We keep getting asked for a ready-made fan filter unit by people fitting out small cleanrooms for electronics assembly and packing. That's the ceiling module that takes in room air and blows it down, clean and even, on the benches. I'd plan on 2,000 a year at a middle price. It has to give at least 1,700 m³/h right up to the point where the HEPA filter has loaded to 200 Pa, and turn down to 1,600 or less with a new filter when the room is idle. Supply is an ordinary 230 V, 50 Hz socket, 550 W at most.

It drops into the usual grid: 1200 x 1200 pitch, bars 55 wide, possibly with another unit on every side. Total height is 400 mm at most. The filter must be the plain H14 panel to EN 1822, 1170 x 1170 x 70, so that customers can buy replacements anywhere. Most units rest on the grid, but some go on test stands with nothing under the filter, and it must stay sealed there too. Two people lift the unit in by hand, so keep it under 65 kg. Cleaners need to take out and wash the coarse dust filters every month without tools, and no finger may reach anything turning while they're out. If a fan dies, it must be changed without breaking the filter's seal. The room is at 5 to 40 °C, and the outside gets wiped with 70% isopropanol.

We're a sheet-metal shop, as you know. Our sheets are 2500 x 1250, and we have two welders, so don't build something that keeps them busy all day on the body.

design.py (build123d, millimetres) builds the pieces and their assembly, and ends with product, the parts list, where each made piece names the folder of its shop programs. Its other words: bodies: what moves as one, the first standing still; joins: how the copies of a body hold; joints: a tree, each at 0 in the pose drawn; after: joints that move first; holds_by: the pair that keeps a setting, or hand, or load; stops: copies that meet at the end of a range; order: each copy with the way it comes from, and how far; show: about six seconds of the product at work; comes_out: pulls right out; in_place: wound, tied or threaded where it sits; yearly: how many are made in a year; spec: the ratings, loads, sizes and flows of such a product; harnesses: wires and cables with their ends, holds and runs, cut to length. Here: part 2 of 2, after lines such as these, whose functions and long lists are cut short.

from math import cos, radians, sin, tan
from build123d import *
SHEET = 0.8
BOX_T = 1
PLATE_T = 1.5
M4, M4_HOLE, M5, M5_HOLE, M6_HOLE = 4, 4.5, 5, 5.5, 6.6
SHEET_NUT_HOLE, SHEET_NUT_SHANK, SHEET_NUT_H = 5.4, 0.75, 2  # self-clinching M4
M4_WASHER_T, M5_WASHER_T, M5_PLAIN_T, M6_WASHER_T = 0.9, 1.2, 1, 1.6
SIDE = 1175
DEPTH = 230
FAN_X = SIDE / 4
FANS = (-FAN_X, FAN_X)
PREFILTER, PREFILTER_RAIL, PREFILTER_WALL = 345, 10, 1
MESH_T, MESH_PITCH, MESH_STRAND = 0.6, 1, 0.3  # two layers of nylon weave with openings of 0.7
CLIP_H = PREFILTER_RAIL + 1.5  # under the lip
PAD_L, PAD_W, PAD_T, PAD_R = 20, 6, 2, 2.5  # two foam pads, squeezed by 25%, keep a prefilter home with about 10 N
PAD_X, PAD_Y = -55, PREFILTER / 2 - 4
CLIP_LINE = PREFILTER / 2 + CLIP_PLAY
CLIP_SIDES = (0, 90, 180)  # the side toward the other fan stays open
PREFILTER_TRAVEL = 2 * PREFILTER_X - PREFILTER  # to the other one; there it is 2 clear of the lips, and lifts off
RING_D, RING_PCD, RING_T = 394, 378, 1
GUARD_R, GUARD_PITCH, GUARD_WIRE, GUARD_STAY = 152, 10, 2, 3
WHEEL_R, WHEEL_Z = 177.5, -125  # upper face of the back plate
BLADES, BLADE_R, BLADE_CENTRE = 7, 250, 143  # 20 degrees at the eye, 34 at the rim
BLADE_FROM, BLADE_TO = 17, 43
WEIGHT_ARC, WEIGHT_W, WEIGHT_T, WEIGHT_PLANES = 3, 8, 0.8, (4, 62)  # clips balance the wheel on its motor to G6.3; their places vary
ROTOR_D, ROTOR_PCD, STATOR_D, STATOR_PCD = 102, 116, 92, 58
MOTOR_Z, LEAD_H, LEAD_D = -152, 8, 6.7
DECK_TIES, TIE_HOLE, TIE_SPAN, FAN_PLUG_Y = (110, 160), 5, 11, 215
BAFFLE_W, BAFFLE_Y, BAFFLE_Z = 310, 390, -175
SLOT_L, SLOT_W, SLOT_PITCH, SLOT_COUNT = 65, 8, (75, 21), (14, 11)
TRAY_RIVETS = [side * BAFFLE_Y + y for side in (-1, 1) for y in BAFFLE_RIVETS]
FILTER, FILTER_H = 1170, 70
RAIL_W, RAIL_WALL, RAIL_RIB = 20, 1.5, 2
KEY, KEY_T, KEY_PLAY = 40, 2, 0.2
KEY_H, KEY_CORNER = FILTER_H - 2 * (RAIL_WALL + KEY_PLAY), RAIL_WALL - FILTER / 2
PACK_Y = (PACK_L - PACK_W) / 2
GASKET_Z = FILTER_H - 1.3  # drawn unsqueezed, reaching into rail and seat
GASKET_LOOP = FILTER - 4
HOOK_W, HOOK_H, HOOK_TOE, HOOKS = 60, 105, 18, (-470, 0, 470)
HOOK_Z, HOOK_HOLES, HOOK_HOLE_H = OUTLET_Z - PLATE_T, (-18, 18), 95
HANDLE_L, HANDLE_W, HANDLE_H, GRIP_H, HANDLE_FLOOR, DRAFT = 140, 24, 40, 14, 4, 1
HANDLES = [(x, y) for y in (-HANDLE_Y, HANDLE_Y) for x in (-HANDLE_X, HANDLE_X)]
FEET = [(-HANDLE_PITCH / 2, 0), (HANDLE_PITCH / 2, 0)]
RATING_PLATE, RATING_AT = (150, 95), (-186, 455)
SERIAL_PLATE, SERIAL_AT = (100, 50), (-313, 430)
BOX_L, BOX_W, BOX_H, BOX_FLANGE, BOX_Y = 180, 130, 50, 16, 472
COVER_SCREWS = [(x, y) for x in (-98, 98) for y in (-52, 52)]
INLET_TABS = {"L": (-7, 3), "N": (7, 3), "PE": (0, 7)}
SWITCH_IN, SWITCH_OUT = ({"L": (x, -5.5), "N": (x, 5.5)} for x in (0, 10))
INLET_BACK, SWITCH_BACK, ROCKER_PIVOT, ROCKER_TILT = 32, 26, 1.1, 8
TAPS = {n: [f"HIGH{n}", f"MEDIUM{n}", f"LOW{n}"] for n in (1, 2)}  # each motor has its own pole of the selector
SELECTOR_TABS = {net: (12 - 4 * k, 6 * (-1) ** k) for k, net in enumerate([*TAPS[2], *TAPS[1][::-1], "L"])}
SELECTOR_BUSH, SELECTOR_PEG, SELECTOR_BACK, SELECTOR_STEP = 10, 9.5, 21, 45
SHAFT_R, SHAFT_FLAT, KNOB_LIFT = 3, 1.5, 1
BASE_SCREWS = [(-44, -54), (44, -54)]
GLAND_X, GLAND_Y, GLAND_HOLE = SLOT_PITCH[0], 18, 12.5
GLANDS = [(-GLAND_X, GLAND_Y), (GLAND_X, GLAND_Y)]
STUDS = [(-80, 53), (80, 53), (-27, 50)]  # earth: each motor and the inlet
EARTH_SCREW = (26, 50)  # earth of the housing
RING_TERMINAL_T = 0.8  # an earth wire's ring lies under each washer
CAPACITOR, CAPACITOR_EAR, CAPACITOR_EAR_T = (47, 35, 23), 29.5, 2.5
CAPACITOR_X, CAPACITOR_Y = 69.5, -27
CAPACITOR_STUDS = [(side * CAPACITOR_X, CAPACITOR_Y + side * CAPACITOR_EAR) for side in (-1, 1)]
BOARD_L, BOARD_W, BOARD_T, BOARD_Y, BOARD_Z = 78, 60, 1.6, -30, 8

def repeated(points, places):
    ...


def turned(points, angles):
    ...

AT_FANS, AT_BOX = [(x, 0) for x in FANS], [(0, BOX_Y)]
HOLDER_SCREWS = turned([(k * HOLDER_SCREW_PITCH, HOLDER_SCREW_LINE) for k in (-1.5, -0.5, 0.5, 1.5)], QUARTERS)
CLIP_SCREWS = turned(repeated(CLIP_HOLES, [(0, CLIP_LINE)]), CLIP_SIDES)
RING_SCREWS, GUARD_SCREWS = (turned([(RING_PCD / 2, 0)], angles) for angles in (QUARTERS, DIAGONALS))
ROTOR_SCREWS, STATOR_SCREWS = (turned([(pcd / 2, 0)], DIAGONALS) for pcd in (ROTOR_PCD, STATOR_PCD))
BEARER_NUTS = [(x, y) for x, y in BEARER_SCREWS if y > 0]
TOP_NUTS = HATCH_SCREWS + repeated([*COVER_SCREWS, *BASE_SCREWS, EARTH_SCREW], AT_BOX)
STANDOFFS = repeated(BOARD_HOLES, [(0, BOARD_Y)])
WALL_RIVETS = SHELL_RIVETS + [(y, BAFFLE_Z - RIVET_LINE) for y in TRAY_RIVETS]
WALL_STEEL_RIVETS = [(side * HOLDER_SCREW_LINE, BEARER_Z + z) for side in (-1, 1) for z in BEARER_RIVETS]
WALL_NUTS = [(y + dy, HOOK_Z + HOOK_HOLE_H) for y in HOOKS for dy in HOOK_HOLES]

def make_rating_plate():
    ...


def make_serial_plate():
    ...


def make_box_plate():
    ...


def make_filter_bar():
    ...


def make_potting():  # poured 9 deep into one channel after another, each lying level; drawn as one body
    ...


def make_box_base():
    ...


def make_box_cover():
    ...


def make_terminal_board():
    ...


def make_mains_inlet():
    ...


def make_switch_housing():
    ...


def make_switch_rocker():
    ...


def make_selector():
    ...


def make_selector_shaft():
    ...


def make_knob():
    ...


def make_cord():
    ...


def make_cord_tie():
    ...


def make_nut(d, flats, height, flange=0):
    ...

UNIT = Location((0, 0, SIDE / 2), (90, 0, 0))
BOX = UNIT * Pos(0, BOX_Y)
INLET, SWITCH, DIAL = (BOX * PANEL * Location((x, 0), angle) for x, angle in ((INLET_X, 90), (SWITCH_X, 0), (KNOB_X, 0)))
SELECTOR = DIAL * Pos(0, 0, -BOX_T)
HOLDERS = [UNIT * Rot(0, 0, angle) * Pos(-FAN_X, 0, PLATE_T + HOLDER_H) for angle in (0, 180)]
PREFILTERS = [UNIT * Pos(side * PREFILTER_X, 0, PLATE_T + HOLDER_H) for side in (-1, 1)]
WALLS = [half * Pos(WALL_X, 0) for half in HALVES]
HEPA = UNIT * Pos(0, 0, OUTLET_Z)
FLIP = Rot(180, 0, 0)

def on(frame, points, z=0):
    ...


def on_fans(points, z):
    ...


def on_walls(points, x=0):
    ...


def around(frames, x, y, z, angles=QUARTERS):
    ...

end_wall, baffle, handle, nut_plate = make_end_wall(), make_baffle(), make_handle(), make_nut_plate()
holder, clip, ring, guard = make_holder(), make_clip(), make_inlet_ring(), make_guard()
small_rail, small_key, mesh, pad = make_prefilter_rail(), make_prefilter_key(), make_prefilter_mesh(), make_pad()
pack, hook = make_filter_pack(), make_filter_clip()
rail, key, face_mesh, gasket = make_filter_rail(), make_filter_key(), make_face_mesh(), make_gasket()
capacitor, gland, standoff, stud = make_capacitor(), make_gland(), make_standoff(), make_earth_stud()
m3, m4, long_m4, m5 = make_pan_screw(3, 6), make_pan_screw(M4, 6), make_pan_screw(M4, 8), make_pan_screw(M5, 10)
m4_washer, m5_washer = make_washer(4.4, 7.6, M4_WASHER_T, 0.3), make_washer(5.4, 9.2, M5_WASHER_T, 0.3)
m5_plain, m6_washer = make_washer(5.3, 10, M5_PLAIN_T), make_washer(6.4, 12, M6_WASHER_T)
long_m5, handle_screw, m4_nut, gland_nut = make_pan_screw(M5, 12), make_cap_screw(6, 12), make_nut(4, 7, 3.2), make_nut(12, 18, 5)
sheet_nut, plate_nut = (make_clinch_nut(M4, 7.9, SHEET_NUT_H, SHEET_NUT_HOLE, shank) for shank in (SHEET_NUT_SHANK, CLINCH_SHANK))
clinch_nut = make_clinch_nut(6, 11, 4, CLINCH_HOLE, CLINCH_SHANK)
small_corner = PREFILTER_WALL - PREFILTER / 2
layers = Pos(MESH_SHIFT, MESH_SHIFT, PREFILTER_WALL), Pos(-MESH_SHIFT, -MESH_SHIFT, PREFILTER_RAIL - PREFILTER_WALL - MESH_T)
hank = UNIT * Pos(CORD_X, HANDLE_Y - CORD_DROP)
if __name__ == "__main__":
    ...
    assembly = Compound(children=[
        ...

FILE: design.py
        *[place * guard for place in on(UNIT, AT_FANS, PLATE_T + RING_T)],  # Finger guard
        *[place * m4 for place in on_fans(RING_SCREWS, PLATE_T + RING_T)],  # Ring screw
        *[place * long_m4 for place in on_fans(GUARD_SCREWS, PLATE_T + RING_T + GUARD_STAY)],  # Guard screw
        *[place * holder for place in HOLDERS],  # Prefilter holder
        *[place * FLIP * sheet_nut for frame in HOLDERS for place in on(frame, CLIP_SCREWS, -SHEET)],  # Holder nut
        *[place * long_m4 for place in on_fans(HOLDER_SCREWS, PLATE_T + SHEET)],  # Holder screw
        *[place * clip for place in around(HOLDERS, 0, CLIP_LINE, 0, CLIP_SIDES)],  # Retaining lip
        *[frame * Pos(PAD_X, y, CLIP_H - PAD_T) * pad for frame in HOLDERS for y in (PAD_Y, -PAD_Y)],  # Lip pad
        *[place * m4 for frame in HOLDERS for place in on(frame, CLIP_SCREWS, SHEET)],  # Lip screw
        *[place * small_rail for place in around(PREFILTERS, 0, -PREFILTER / 2, 0)],  # Prefilter rail
        *[place * small_key for place in around(PREFILTERS, small_corner, small_corner, PREFILTER_WALL + MESH_T)],  # Prefilter corner
        *[place * layer * mesh for place in PREFILTERS for layer in layers],  # Prefilter mesh
        *[place * rail for place in around([HEPA], 0, -FILTER / 2, 0)],  # HEPA rail
        *[place * key for place in around([HEPA], KEY_CORNER, KEY_CORNER, RAIL_WALL + KEY_PLAY)],  # HEPA corner
        HEPA * Pos(0, 0, FILTER_H / 2) * make_filter_bar(),  # HEPA centre bar-1
        *[HEPA * Pos(0, y, FILTER_H / 2) * pack for y in (-PACK_Y, PACK_Y)],  # HEPA filter pack
        HEPA * Pos(0, 0, FILTER_H / 2) * make_potting(),  # HEPA potting-1
        *[HEPA * Pos(0, 0, z) * face_mesh for z in (RAIL_WALL, FILTER_H - RAIL_WALL - MESH_T)],  # Face mesh
        *[place * gasket for place in around([HEPA], -GASKET_LOOP / 2, -GASKET_LOOP / 2, GASKET_Z)],  # Gasket
        *[wall * Location((PLATE_T, y, HOOK_Z), (180, 0, 90)) * hook for wall in WALLS for y in HOOKS],  # Filter clip
        *[place * m4 for place in on_walls(WALL_NUTS, PLATE_T)],  # Clip screw
        *[place * handle for place in on(UNIT, HANDLES)],  # Handle
        *[place * nut_plate for place in on(UNIT, HANDLES, -SHEET - PLATE_T)],  # Backing plate
        *[place * FLIP * clinch_nut for place in on(UNIT, repeated(FEET, HANDLES), -SHEET - PLATE_T)],  # Clinch nut
        *[place * m6_washer for place in on(UNIT, repeated(FEET, HANDLES), HANDLE_FLOOR)],  # Handle washer
        *[place * handle_screw for place in on(UNIT, repeated(FEET, HANDLES), HANDLE_FLOOR + M6_WASHER_T)],  # Handle screw
        UNIT * Pos(RATING_AT) * make_rating_plate(),  # Rating plate-1
        UNIT * Pos(SERIAL_AT) * make_serial_plate(),  # Serial plate-1
        BOX * make_box_base(),  # Box base-1
        BOX * Pos(0, 0, BOX_H) * make_box_cover(),  # Box cover-1
        BOX * Pos(0, 0, BOX_H) * make_box_plate(),  # Box plate-1
        *[place * m4 for place in on(BOX, BASE_SCREWS + COVER_SCREWS, BOX_T)],  # Box screw
        *[place * gland for place in on(BOX, GLANDS, BOX_T)],  # Cable gland
        *[place * FLIP * gland_nut for place in on(BOX, GLANDS, -SHEET)],  # Gland nut
        *[place * stud for place in on(BOX, STUDS)],  # Earth stud
        *[place * m4_washer for place in on(BOX, [*STUDS, EARTH_SCREW], BOX_T + RING_TERMINAL_T)],  # Earth washer
        *[place * m4_nut for place in on(BOX, STUDS, BOX_T + RING_TERMINAL_T + M4_WASHER_T)],  # Earth nut
        BOX * Pos(*EARTH_SCREW, BOX_T + RING_TERMINAL_T + M4_WASHER_T) * m4,  # Earth screw-1
        *[BOX * Location((side * CAPACITOR_X, CAPACITOR_Y, BOX_T), (0, 0, 90 * side)) * capacitor for side in (-1, 1)],  # Run capacitor
        *[place * stud for place in on(BOX, CAPACITOR_STUDS)],  # Fixing stud
        *[place * m4_washer for place in on(BOX, CAPACITOR_STUDS, BOX_T + CAPACITOR_EAR_T)],  # Fixing washer
        *[place * m4_nut for place in on(BOX, CAPACITOR_STUDS, BOX_T + CAPACITOR_EAR_T + M4_WASHER_T)],  # Fixing nut
        *[place * standoff for place in on(BOX, STANDOFFS)],  # Standoff
        BOX * Pos(0, BOARD_Y, BOARD_Z) * make_terminal_board(),  # Terminal board-1
        *[place * m3 for place in on(BOX, STANDOFFS, BOARD_Z + BOARD_T)],  # Board screw
        INLET * make_mains_inlet(),  # Mains inlet-1
        SWITCH * make_switch_housing(),  # Switch-1
        SWITCH * make_switch_rocker(),  # Switch rocker-1
        SELECTOR * make_selector(),  # Speed selector-1
        SELECTOR * make_selector_shaft(),  # Selector shaft-1
        DIAL * make_nut(SELECTOR_BUSH, 14, 2.5),  # Selector nut-1
        DIAL * Pos(0, 0, KNOB_LIFT) * make_knob(),  # Knob-1
        hank * make_cord(),  # Mains cord-1
        hank * make_cord_tie(),  # Cord tie-1
    ])


# ---------------------------------------------------------------- product

STEEL, ALUMINIUM, PROFILE = "galvanised steel DX51D", "aluminium 5052-H32", "aluminium 6063-T6"
WHITE = "white paint"
FRONT, BACK, LEFT, RIGHT, ABOVE, BELOW = (0, -1, 0), (0, 1, 0), (-1, 0, 0), (1, 0, 0), (0, 0, 1), (0, 0, -1)
MOTOR = "external-rotor fan motor 230 V 240 W, 1400 rpm, three speeds, capacitor run, ball bearings, with thermal protector"
ROCKER = "lit rocker switch 31 x 25, cut-out 28.5 x 22, 2-pole, 16 A, 230 V"
COLOURS = {"L": "brown", "N": "blue", "HIGH": "black", "MEDIUM": "grey", "LOW": "white", "AUX": "red"}
MOTOR_AMPS = 1.05
ROTARY = "three-speed rotary fan switch, two poles with one feed, detents, 8 A 250 V, D shaft 6 mm, bush M10"


def spot(frame, x=0, y=0, z=0):
    return [round(value, 3) for value in (frame * Pos(x, y, z)).position]


def copies(name, first, last):
    return [f"{name}-{k}" for k in range(first, last + 1)]


def share(name, n, count):
    """The n-th set of so many copies."""
    return copies(name, (n - 1) * count + 1, n * count)


def made(folder, material, finish):
    return {"folder": folder, "material": material, "finish": finish}


def bought(name, material, finish, grams, **more):
    return {"bought": name, "material": material, "finish": finish, "grams": grams, **more}


def threads(male, d, pitch, start, end, points=((0, 0),)):
    return [{"male": male, "d": d, "pitch": pitch, "from": [x, y, start], "to": [x, y, end]} for x, y in points]


def put(names, way=None, travel=30):
    return {"put": [names] if isinstance(names, str) else names, **({"from": way, "travel": travel} if way else {})}


def frame_joins(rails, keys, media):
    """The keys and the taut meshes are bonded in the rails."""
    return [[other, rail, "glue"] for k, rail in enumerate(rails) for other in (keys[k], keys[(k + 1) % 4], *media)]


def keyed(rail, left, right, way):
    return [{"group": f"{rail} keyed", "steps": [put(rail), put(left, LEFT, 50), put(right, RIGHT, 50)]}, put(f"@{rail} keyed", way, 80)]


def prefilter_steps(rails, keys, media):
    return [put(rails[0]), put(keys[0], LEFT, 50), put(keys[1], RIGHT, 50), put(rails[1::2], ABOVE, 80),
            *[put(medium, ABOVE, PREFILTER) for medium in media], *keyed(rails[2], keys[3], keys[2], ABOVE)]


def prefilter(n):
    return share("Prefilter rail", n, 4), share("Prefilter corner", n, 4), share("Prefilter mesh", n, 2)


HEPA_FRAME = copies("HEPA rail", 1, 4), copies("HEPA corner", 1, 4), copies("Face mesh", 1, 2)
PADDED = [(f"Lip pad-{k}", f"Retaining lip-{lip}") for k, lip in enumerate((1, 3, 4, 6), 1)]
HOUSING_NUTS = copies("Housing nut", 1, len(TOP_NUTS))
NUTTED = {"Prefilter holder": ("Holder nut", len(CLIP_SCREWS)), "End wall": ("Wall nut", len(WALL_NUTS)),
          "Bearer": ("Bearer nut", len(BEARER_NUTS)), "Fan plate": ("Plate nut", len(RING_SCREWS + GUARD_SCREWS))}
CLINCHED = copies("Earth stud", 1, 3) + copies("Fixing stud", 1, 2) + copies("Standoff", 1, 4)


def fan_steps(n):
    """The wheel is screwed to its rotor with thread lock, is balanced there, and stays on it."""
    (x, z), = turned([(0, -30)], [BLADE_FROM + WEIGHT_ARC / 2])  # off the blade's nose
    return [{"group": f"impeller {n}", "steps": [
                put(f"Impeller plate-{n}"), put(share("Impeller blade", n, BLADES), FRONT), put(f"Impeller shroud-{n}", FRONT)]},
            {"group": f"fan {n}", "steps": [
                put([f"Motor stator-{n}", f"Motor rotor-{n}"]), put(f"@impeller {n}", FRONT, 80),
                put(share("Impeller washer", n, 4), FRONT, 120), put(share("Impeller screw", n, 4), FRONT, 120),
                {"put": share("Balance clip", n, 2), "path": [[x, 0, z], [0, -120, 0]]}]},
            {"group": f"fan plate {n}", "steps": [put(f"Fan plate-{n}"), put(share("Plate nut", n, 8), BACK)]},
            {"group": f"module {n}", "steps": [
                put(f"Fan deck-{n}"), put(f"Motor mount-{n}", BACK, 50), put(share("Mount rivet", n, 4), FRONT),
                *[step for k, way in enumerate((ABOVE, LEFT, BELOW, RIGHT), 4 * n - 3)
                  for step in (put(f"Fan leg-{k}", way), put(share("Deck rivet", k, 2), way))],
                put(f"@fan {n}", FRONT, 180), put(share("Mount washer", n, 4), BACK, 50), put(share("Mount screw", n, 4), BACK, 50),
                put(f"@fan plate {n}", FRONT), put(share("Plate rivet", n, 8), FRONT),
                put(f"Inlet ring-{n}", FRONT, 50), put(share("Ring screw", n, 4), FRONT),
                put(f"Finger guard-{n}", FRONT), put(share("Guard screw", n, 4), FRONT)]}]


def tabs(copy, frame, back, places):
    pins = {name: spot(frame, x, y, -back) for name, (x, y) in places.items()}
    middle = [sum(axis) / len(pins) for axis in zip(*pins.values())]
    return {"on": copy, "by": "spade 6.3", "at": middle, "out": BELOW, "pins": pins}


def earth(copy, place):
    return {"on": copy, "by": "ring M4", "at": spot(BOX, *place, BOX_T), "out": BELOW, "row": FRONT}


def plug(ref):
    return {"board": "Terminal board-1", "ref": ref, "keyed": "each reaches only the socket on its own side"}


def capacitor_harness(n, side):
    leads = spot(BOX, side * (CAPACITOR_X - CAPACITOR[1] / 2), CAPACITOR_Y, BOX_T + CAPACITOR[2] / 2)
    return {
        "name": f"Capacitor {n}", "after": "Selector nut-1",
        "ends": {"case": {"on": f"Run capacitor-{n}", "by": "lead", "at": leads, "out": (-side, 0, 0), "row": BELOW}, "plug": plug(f"J{n + 4}")},
        "runs": [["case", 46, "plug"]],
        "wires": [[net, f"case.{pin}", f"plug.{pin}", f"0.5 mm2 {COLOURS[net.rstrip('12')]}", 0.5] for pin, net in enumerate((f"AUX{n}", "N"), 1)]}


def motor_cores(n):
    return [(net, str(pin), COLOURS[net.rstrip("12")]) for pin, net in enumerate((*TAPS[n], "N", f"AUX{n}"), 1)]


def motor_cable(n, start, end):
    return {"kind": "6x0.5 cable", "d": LEAD_D, "from": start, "to": end,
            "cores": [*([net, pin, pin, colour, MOTOR_AMPS] for net, pin, colour in motor_cores(n)), ["PE", "6", "6", "green-yellow"]]}


def ties(copy, x, places, z):
    return {f"tie {k}": {"tie": copy, "at": spot(UNIT, x, y, z + LEAD_D / 2 + 0.15), "along": ABOVE} for k, y in enumerate(places, 1)}


def fan_plug(side, out, mate):
    return {"by": "Mini-Fit 2x3", "at": spot(UNIT, side * FAN_X, FAN_PLUG_Y, MOTOR_Z + LEAD_D / 2), "out": out, "mates": mate}


def lead_harness(n, side):
    return {
        "name": f"Motor lead {n}", "after": f"Mount screw-{4 * n}",
        "ends": {"motor": {"on": f"Motor stator-{n}", "by": "lead", "at": spot(UNIT, side * FAN_X, STATOR_D / 2, MOTOR_Z + LEAD_H), "out": ABOVE},
                 "fan": {**fan_plug(side, BELOW, f"Motor {n}.fan"), "after": f"@module {n}"}},
        "holds": ties(f"Fan deck-{n}", side * FAN_X, DECK_TIES, MOTOR_Z),
        "runs": [["motor", 67, "tie 1", 50, "tie 2", 44, "fan"]],
        "cables": [motor_cable(n, "motor", "fan")]}


def motor_harness(n, side):
    """Threaded from the box. Its slack lies on the baffle, and lets the module come right out before it is unplugged."""
    later = {"after": "Selector nut-1"}
    return {
        "name": f"Motor {n}", "after": "@frame",
        "ends": {"fan": {**fan_plug(side, ABOVE, f"Motor lead {n}.fan"), "fitted_in_place": True, "after": f"@module {n}"},
                 "jacket": {"by": "strip", "at": spot(BOX, side * GLAND_X, GLAND_Y, 28), "along": FRONT},
                 "plug": {**plug(f"J{n + 1}"), **later},
                 "earth": {**earth(f"Earth stud-{n}", STUDS[n - 1]), **later}},
        "holds": {**ties("Baffle-2", side * GLAND_X, [BAFFLE_Y + row * SLOT_PITCH[1] for row in (-1, 3)], BAFFLE_Z),
                  "gland": {"by": f"Cable gland-{n}", "at": spot(BOX, side * GLAND_X, GLAND_Y, 16), "along": FRONT}},
        "runs": [["fan", 340, "tie 1", 86, "tie 2", 208, "gland", 12, "jacket"],
                 ["jacket", 78, "plug"], ["jacket", 90, spot(BOX, side * 82, 30, 42), "earth"]],
        "cables": [motor_cable(n, "fan", "jacket")],
        "wires": [*([net, f"jacket.{pin}", f"plug.{pin}", f"0.5 mm2 {colour}", MOTOR_AMPS] for net, pin, colour in motor_cores(n)),
                  ["PE", "jacket.6", "earth.1", "0.5 mm2 green-yellow"]]}


product = {
    "name": "Dual-fan fan filter unit 1175 x 1175",
    "yearly": 2000,
    "pieces": {
        "Housing": made("housing", STEEL, WHITE),
        "End wall": made("end_wall", STEEL, WHITE),
        "Bearer": made("bearer", STEEL, "zinc steel"),
        "Fan plate": made("fan_plate", STEEL, "zinc steel"),
        "Fan leg": made("fan_leg", STEEL, "zinc steel"),
        "Fan deck": made("deck", STEEL, "zinc steel"),
        "Baffle": made("baffle", STEEL, "zinc steel"),
        "Divider": made("divider", STEEL, "zinc steel"),
        "Motor mount": made("motor_mount", STEEL, "zinc steel"),
        "Impeller plate": made("back_plate", ALUMINIUM, "aluminium"),
        "Impeller blade": made("blade", ALUMINIUM, "aluminium"),
        "Impeller shroud": made("shroud", ALUMINIUM, "aluminium"),
        "Inlet ring": made("inlet_ring", ALUMINIUM, "aluminium"),
        "Prefilter holder": made("holder", STEEL, WHITE),
        "Retaining lip": made("clip", STEEL, WHITE),
        "Lip pad": made("pad", "foam", "black foam"),
        "Prefilter rail": made("prefilter_rail", PROFILE, "aluminium"),
        "Prefilter corner": made("prefilter_key", PROFILE, "aluminium"),
        "HEPA rail": made("filter_rail", PROFILE, "aluminium"),
        "HEPA corner": made("filter_key", PROFILE, "aluminium"),
        "HEPA centre bar": made("filter_bar", PROFILE, "aluminium"),
        "HEPA potting": made("potting", "cast polyurethane", "white plastic"),
        "Filter clip": made("filter_clip", STEEL, "zinc steel"),
        "Gasket": made("gasket", "foam", "black foam"),
        "Handle": made("handle", "PA6-GF30", "black plastic"),
        "Backing plate": made("nut_plate", STEEL, "zinc steel"),
        "Rating plate": made("rating_plate", ALUMINIUM, "aluminium"),
        "Serial plate": made("serial_plate", ALUMINIUM, "aluminium"),
        "Box plate": made("box_plate", ALUMINIUM, "aluminium"),
        "Box base": made("box_base", STEEL, WHITE),
        "Box cover": made("box_cover", STEEL, WHITE),
        "Terminal board": made("terminal_board", "FR4", "green"),
        "Motor stator": bought(MOTOR, "steel, copper and aluminium", "aluminium", 2300, threads=threads(False, M5, 0.8, 0, 12, STATOR_SCREWS)),
        "Motor rotor": bought(MOTOR, "steel", "black paint", 1200, threads=threads(False, M5, 0.8, 0, -7, ROTOR_SCREWS)),
        "Balance clip": bought("fan balancing clip 1.3 g, for blades of 1.5 mm", "spring steel", "zinc steel", 1.3, flexible=True),
        "Finger guard": bought("welded wire finger guard 305, gaps 8, five stays", "steel", "black paint", 305),
        "Prefilter mesh": bought("washable nylon filter mesh 342 x 342, openings 0.7, half open", "nylon", "black plastic", 20),
        "HEPA filter pack": bought("H14 mini-pleat filter media 1159 x 575 x 50, pitch 3.5", "glass fibre paper", "white", 1900),
        "Face mesh": bought("coated steel face mesh 1145 x 1145", "steel", WHITE, 500),
        "Mains inlet": bought("IEC appliance inlet C14, 10 A, with fuse, snap-in, 1 mm panel", "pa6", "black plastic", 17),
        "Switch": bought(ROCKER, "pa66", "black plastic", 11.2),
        "Switch rocker": bought(ROCKER, "pc", "red plastic", 3.8),
        "Speed selector": bought(ROTARY, "pa66", "black plastic", 15, threads=threads(True, SELECTOR_BUSH, 0.75, 0.5, 4.5)),
        "Selector shaft": bought(ROTARY, "pa66", "black plastic", 0.8),
        "Selector nut": bought(ROTARY, "nickel brass", "nickel", 1.9, threads=threads(False, SELECTOR_BUSH, 0.75, 0, 2.5)),
        "Knob": bought("control knob for shaft 6 mm D, 25 x 17, black", "abs", "matt black plastic", 4),
        "Run capacitor": bought("motor run capacitor CBB61, 5 uF 450 V, with ear and flexible leads", "abs filled with film and resin", "black plastic", 49),
        "Cable gland": {"bought": "GLAND M12"},
        "Gland nut": bought("locknut M12 x 1.5, nylon", "pa6", "light grey", 1, threads=threads(False, 12, 1.5, 0, 5)),
        "Mains cord": bought("mains cord set 3 x 0.75 mm2, 1.5 m, earthed plug to C13, 10 A 250 V", "pvc", "black plastic", 160),
        "Cord tie": bought("cable tie 3.6 x 200, nylon, 180 N", "pa66", "natural white nylon", 1, flexible=True),
        "Rivet": bought("closed-end blind rivet 3.2 x 6.5, airtight, ISO 15973", "aluminium AlMg5", "aluminium", 0.35, set=True),
        **{f"{use} rivet": bought("closed-end steel blind rivet 4 x 8, airtight, ISO 15976", "mild steel", "zinc steel", 1.3, set=True)
           for use in ("Bearer", "Plate", "Deck", "Mount")},
        **{f"{use} nut": {"bought": "CLINCH M4"} for use in ("Bearer", "Plate")},
        "Clinch nut": {"bought": "CLINCH M6"},
        "Standoff": {"bought": "STANDOFF M3x8"},
        "Handle screw": {"bought": "ISO4762 M6x12"},
        "Board screw": {"bought": "ISO7045 M3x6"},
        "Handle washer": {"bought": "ISO7089 M6"},
        "Impeller washer": {"bought": "ISO7089 M5"},
        "Impeller screw": {"bought": "ISO7045 M5x10"},
        "Mount screw": {"bought": "ISO7045 M5x12"},
        "Mount washer": bought("spring lock washer M5, DIN 127 B, 5.1 x 9.2 x 1.2", "spring steel", "zinc steel", 0.4),
        **{f"{use} screw": {"bought": "ISO7045 M4x8"} for use in ("Guard", "Holder")},
        **{f"{use} screw": {"bought": "ISO7045 M4x6"} for use in ("Ring", "Clip", "Lip", "Box", "Earth")},
        **{f"{use} washer": bought("spring lock washer M4, DIN 127 B, 4.1 x 7.6 x 0.9", "spring steel", "zinc steel", 0.2) for use in ("Earth", "Fixing")},
        **{f"{use} nut": bought("self-clinching nut M4, short shank for 0.8 mm sheet", "hardened steel", "zinc steel", 0.6,
                                threads=threads(False, M4, 0.7, SHEET_NUT_H, -SHEET_NUT_SHANK)) for use in ("Housing", "Holder", "Wall")},
        **{f"{use} stud": {"bought": "STUD M4x10"} for use in ("Earth", "Fixing")},
        **{f"{use} nut": {"bought": "ISO4032 M4"} for use in ("Earth", "Fixing")},
    },
    "bodies": {
        "housing": ["Housing-1"],
        **{f"impeller {n}": [f"Motor rotor-{n}", f"Impeller plate-{n}", f"Impeller shroud-{n}", *share("Balance clip", n, 2),
                             *share("Impeller blade", n, BLADES), *share("Impeller washer", n, 4), *share("Impeller screw", n, 4)]
           for n in (1, 2)},
        **{f"prefilter {n}": sum(prefilter(n), []) for n in (1, 2)},
        "rocker": ["Switch rocker-1"],
        "knob": ["Selector shaft-1", "Knob-1"],
    },
    "joins": [
        *[[blade, f"Impeller {disc}-{n}", "weld"]  # TIG, from outside at the tabs and pegs, and a stitch at each end of the top edge
          for n in (1, 2) for blade in share("Impeller blade", n, BLADES) for disc in ("plate", "shroud")],
        *frame_joins(*prefilter(1)), *frame_joins(*prefilter(2)), *frame_joins(*HEPA_FRAME),
        *[["HEPA potting-1", name, "glue"] for name in (*copies("HEPA rail", 1, 4), *copies("HEPA filter pack", 1, 2), "HEPA centre bar-1")],
        *[[mesh, "HEPA centre bar-1", "glue"] for mesh in copies("Face mesh", 1, 2)],
        *[[clip, share("Impeller blade", n, BLADES)[0], "clamp"] for n in (1, 2) for clip in share("Balance clip", n, 2)],
        *[[f"Gasket-{n}", seat, "glue"] for n, seat in enumerate(("Housing-1", "End wall-2", "Housing-1", "End wall-1"), 1)],
        *[[f"Gasket-{n}", f"Gasket-{n % 4 + 1}", "glue"] for n in (1, 2, 3, 4)],
        *[[f"End wall-{n}", "Housing-1", "glue"] for n in (1, 2)],  # sealant in laps, corners and seat butts; the rivets hold
        # clinch nuts, studs and standoffs hold by sheet that flows into their undercut, not by interference
        *[[nut, f"Backing plate-{n}", "press"] for n in (1, 2, 3, 4) for nut in share("Clinch nut", n, 2)],
        *[[nut, "Housing-1", "press"] for nut in HOUSING_NUTS],
        *[[nut, f"{sheet}-{n}", "press"] for sheet, (name, count) in NUTTED.items() for n in (1, 2) for nut in share(name, n, count)],
        *[[name, "Box base-1", "press"] for name in CLINCHED],
        *[[name, "Housing-1", "glue"] for name in ("Rating plate-1", "Serial plate-1", *copies("Backing plate", 1, 4))],
        *[[pad, lip, "glue"] for pad, lip in PADDED],
        ["Box plate-1", "Box cover-1", "glue"],
        ["Mains inlet-1", "Box base-1", "snap"], ["Switch-1", "Box base-1", "snap"],
        ["Knob-1", "Selector shaft-1", "press"],
        ["Cord tie-1", "Handle-4", "tie"], ["Cord tie-1", "Mains cord-1", "tie"],
    ],
    "joints": [
        *[{"name": f"fan {n}", "type": "hinge", "on": "housing", "moves": f"impeller {n}", "at": spot(UNIT, x, 0, WHEEL_Z), "axis": BACK}
          for n, x in enumerate(FANS, 1)],
        *[{"name": f"prefilter {n}", "type": "slide", "on": "housing", "moves": f"prefilter {n}", "at": spot(PREFILTERS[n - 1]), "axis": way,
           "range": [0, PREFILTER_TRAVEL], "comes_out": True,
           "holds_by": [f"Lip pad-{pad}", f"Prefilter rail-{rail}"]} for n, way, pad, rail in ((1, RIGHT, 1, 3), (2, LEFT, 4, 7))],
        {"name": "power", "type": "hinge", "on": "housing", "moves": "rocker", "at": spot(SWITCH, z=ROCKER_PIVOT), "axis": BACK,
         "range": [0, 2 * ROCKER_TILT], "holds_by": ["Switch-1", "Switch rocker-1"]},  # it snaps to either end
        {"name": "speed", "type": "hinge", "on": "housing", "moves": "knob", "at": spot(SELECTOR), "axis": BELOW,
         "range": [0, 2 * SELECTOR_STEP], "holds_by": ["Speed selector-1", "Selector shaft-1"]},  # it rests only in three detents
    ],
    "stops": [{"joint": "prefilter 1", "at": 0, "between": ["Prefilter rail-4", "Retaining lip-2"]},
              {"joint": "prefilter 2", "at": 0, "between": ["Prefilter rail-6", "Retaining lip-5"]},
              {"joint": "prefilter 1", "at": PREFILTER_TRAVEL, "between": ["Prefilter rail-2", "Prefilter rail-8"]},
              {"joint": "prefilter 2", "at": PREFILTER_TRAVEL, "between": ["Prefilter rail-8", "Prefilter rail-2"]}],
    "harnesses": [
        {"name": "Mains", "after": "Selector nut-1",
         "ends": {"inlet": tabs("Mains inlet-1", INLET, INLET_BACK, {pole: INLET_TABS[pole] for pole in "LN"}),
                  "switch": tabs("Switch-1", SWITCH, SWITCH_BACK, SWITCH_IN)},
         "runs": [["inlet", 80, "switch"]],
         "wires": [["L_IN", "inlet.L", "switch.L", "0.75 mm2 brown", 2 * MOTOR_AMPS], ["N_IN", "inlet.N", "switch.N", "0.75 mm2 blue", 2 * MOTOR_AMPS]]},
        {"name": "Switched mains", "after": "Selector nut-1",
         "ends": {"switch": tabs("Switch-1", SWITCH, SWITCH_BACK, SWITCH_OUT), "board": {"board": "Terminal board-1", "ref": "J1"}},
         "runs": [["switch", 45, "board"]],
         "wires": [["L", "switch.L", "board.1", "0.75 mm2 brown", 2 * MOTOR_AMPS], ["N", "switch.N", "board.2", "0.75 mm2 blue", 2 * MOTOR_AMPS]]},
        {"name": "Earth", "after": "Earth screw-1",  # its rings go on under the washers
         "ends": {"inlet": tabs("Mains inlet-1", INLET, INLET_BACK, {"PE": INLET_TABS["PE"]}),
                  "stud": earth("Earth stud-3", STUDS[2]), "housing": earth("Earth screw-1", EARTH_SCREW)},
         "runs": [["inlet", 60, "stud"], ["stud", 70, "housing"]],
         "wires": [["PE", "inlet.PE", "stud.1", "0.75 mm2 green-yellow"], ["PE", "stud.1", "housing.1", "0.75 mm2 green-yellow"]]},
        {"name": "Speed", "after": "Selector nut-1",
         "ends": {"selector": tabs("Speed selector-1", SELECTOR, SELECTOR_BACK, SELECTOR_TABS), "board": {"board": "Terminal board-1", "ref": "J4"}},
         "runs": [["selector", 66, "board"]],
         "wires": [[net, f"selector.{net}", f"board.{pin}", f"0.5 mm2 {COLOURS[net.rstrip('12')]}", MOTOR_AMPS * (2 if net == "L" else 1)]
                   for pin, net in enumerate(SELECTOR_TABS, 1)]},
        *[harness(n, side) for harness in (capacitor_harness, lead_harness, motor_harness) for n, side in ((1, -1), (2, 1))],
    ],
    "order": [
        put("Housing-1"), put(HOUSING_NUTS, BACK, 250),
        *[step for n, inward in ((1, 1), (2, 1), (3, -1), (4, -1)) for step in (
            {"group": f"backing {n}", "steps": [put(f"Backing plate-{n}"), put(share("Clinch nut", n, 2), BACK)]},
            {"put": [f"@backing {n}"], "path": [[0, 30, 0], [0, 0, 60 * inward], [0, DEPTH, 0]]})],
        put(copies("Handle", 1, 4), FRONT), put(copies("Handle washer", 1, 8), FRONT, 60), put(copies("Handle screw", 1, 8), FRONT, 60),
        {"group": "box", "steps": [put("Box base-1"), put(CLINCHED, BACK)]},
        put("@box", FRONT), put(copies("Box screw", 1, 2), FRONT, 60),
        put(copies("Cable gland", 1, 2), FRONT, 60), put(copies("Gland nut", 1, 2), BACK, 250),
        *[{"group": f"bearer {n}", "steps": [
            put(f"Bearer-{n}"), {"put": share("Bearer nut", n, len(BEARER_NUTS)), "path": [[0, 20, 0], [0, 0, 30 * side]]}]} for n, side in ((1, -1), (2, 1))],
        {"group": "frame", "steps": [
            put("Divider-1"), put("@bearer 1", FRONT), put("@bearer 2", FRONT), put(copies("Bearer rivet", 9, 10), BACK, 130),
            put(copies("Baffle", 1, 2), BACK), put(copies("Rivet", 2 * len(WALL_RIVETS) + 1, 2 * len(WALL_RIVETS) + len(TRAY_RIVETS)), BACK, 50)]},
        put("@frame", BACK, 250),  # it stands on its bearers in the upturned housing, their nuts over the top's holes
        *[step for n, way in ((1, LEFT), (2, RIGHT)) for step in (
            {"group": f"wall {n}", "steps": [put(f"End wall-{n}"), put(share("Wall nut", n, len(WALL_NUTS)), [-k for k in way], 50)]},
            put(f"@wall {n}", way, 50), put(share("Rivet", n, len(WALL_RIVETS)), way), put(share("Bearer rivet", n, len(WALL_STEEL_RIVETS)), way))],
        *fan_steps(1), *fan_steps(2), put("@module 1", FRONT, 250), put("@module 2", FRONT, 250),
        *[{"group": f"holder {n}", "steps": [put(f"Prefilter holder-{n}"), put(share("Holder nut", n, len(CLIP_SCREWS)), BACK, 50)]} for n in (1, 2)],
        put("@holder 1", FRONT), put("@holder 2", FRONT), put(copies("Holder screw", 1, 32), FRONT, 50),
        put(copies("Run capacitor", 1, 2), FRONT, 60), put(copies("Fixing washer", 1, 2), FRONT, 60), put(copies("Fixing nut", 1, 2), FRONT, 60),
        put("Terminal board-1", FRONT, 60), put(copies("Board screw", 1, 4), FRONT, 60),
        put("Mains inlet-1", ABOVE, 60), put(["Switch-1", "Switch rocker-1"], ABOVE, 60),
        {"put": ["Speed selector-1", "Selector shaft-1"], "path": [[0, 0, -20], [0, -50, 0]]},
        put("Selector nut-1", ABOVE), put("Knob-1", ABOVE),
        put(copies("Earth washer", 1, 4), FRONT, 60), put("Earth screw-1", FRONT, 60), put(copies("Earth nut", 1, 3), FRONT, 60),
        put("Box cover-1", FRONT, 60), put(copies("Box screw", 3, 6), FRONT, 60),
        put(["Rating plate-1", "Serial plate-1", "Box plate-1"], FRONT),
        *[{"group": f"prefilter {n}", "steps": prefilter_steps(*prefilter(n))} for n in (1, 2)],
        put("@prefilter 1", FRONT), put("@prefilter 2", FRONT),
        *[step for pad, lip in PADDED for step in ({"group": f"{lip} padded", "steps": [put(lip), put(pad, BACK)]}, put(f"@{lip} padded", FRONT))],
        put(["Retaining lip-2", "Retaining lip-5"], FRONT), put(copies("Lip screw", 1, 12), FRONT),
        {"group": "HEPA", "steps": [  # each rail comes square on to the packs' edges
            put("HEPA centre bar-1"), put("Face mesh-1", BACK), put("Face mesh-2", FRONT),
            put("HEPA filter pack-1", BELOW, FILTER / 2), put("HEPA filter pack-2", ABOVE, FILTER / 2),
            put("HEPA rail-2", RIGHT), put("HEPA rail-4", LEFT),
            *keyed("HEPA rail-1", "HEPA corner-1", "HEPA corner-2", BELOW), *keyed("HEPA rail-3", "HEPA corner-4", "HEPA corner-3", ABOVE),
            {"put": ["HEPA potting-1"], "in_place": "poured"}]},
        *[put(strip, BACK) for strip in copies("Gasket", 1, 4)],  # on the housing's seat, so that any plain panel fits
        put("@HEPA", BACK, 50),
        *[put(share(name, n, count), way) for n, way in ((1, LEFT), (2, RIGHT))
          for name, count in (("Filter clip", len(HOOKS)), ("Clip screw", len(WALL_NUTS)))],
        put("Mains cord-1", FRONT, 80), {"put": ["Cord tie-1"], "in_place": "tied"},
    ],
    "show": [
        {"move": {"prefilter 1": PREFILTER_TRAVEL}, "seconds": 1},
        {"move": {"power": 2 * ROCKER_TILT}, "light": True, "seconds": 0.4},
        {"move": {"speed": 2 * SELECTOR_STEP, "fan 1": 240, "fan 2": 240}, "seconds": 1.2, "steady": True},
        {"move": {"fan 1": 1200, "fan 2": 1200}, "seconds": 2.4, "steady": True},
        {"move": {"prefilter 1": 0, "fan 1": 1600, "fan 2": 1600}, "seconds": 1, "steady": True},
    ],
    "spec": {
        "size": [SIDE, None, SIDE], "grams": 55000, "volts": 230, "watts": 480, "rpm": 1400, "ip": 20, "range_c": [5, 40],
        "mates": [["HEPA rail-1", "FFU", spot(HEPA), BACK]],  # the double module for a 1200 x 1200 grid: its rim is 1170 square
        "flows": [{"of": "air", "bar": 0.0025, "in": spot(UNIT, x, 80, 15), "out": spot(HEPA, x, PACK_Y, 1)} for x in FANS],
        "loads": [{"on": "Handle-3", "newtons": 250, "way": FRONT}],
    },
}
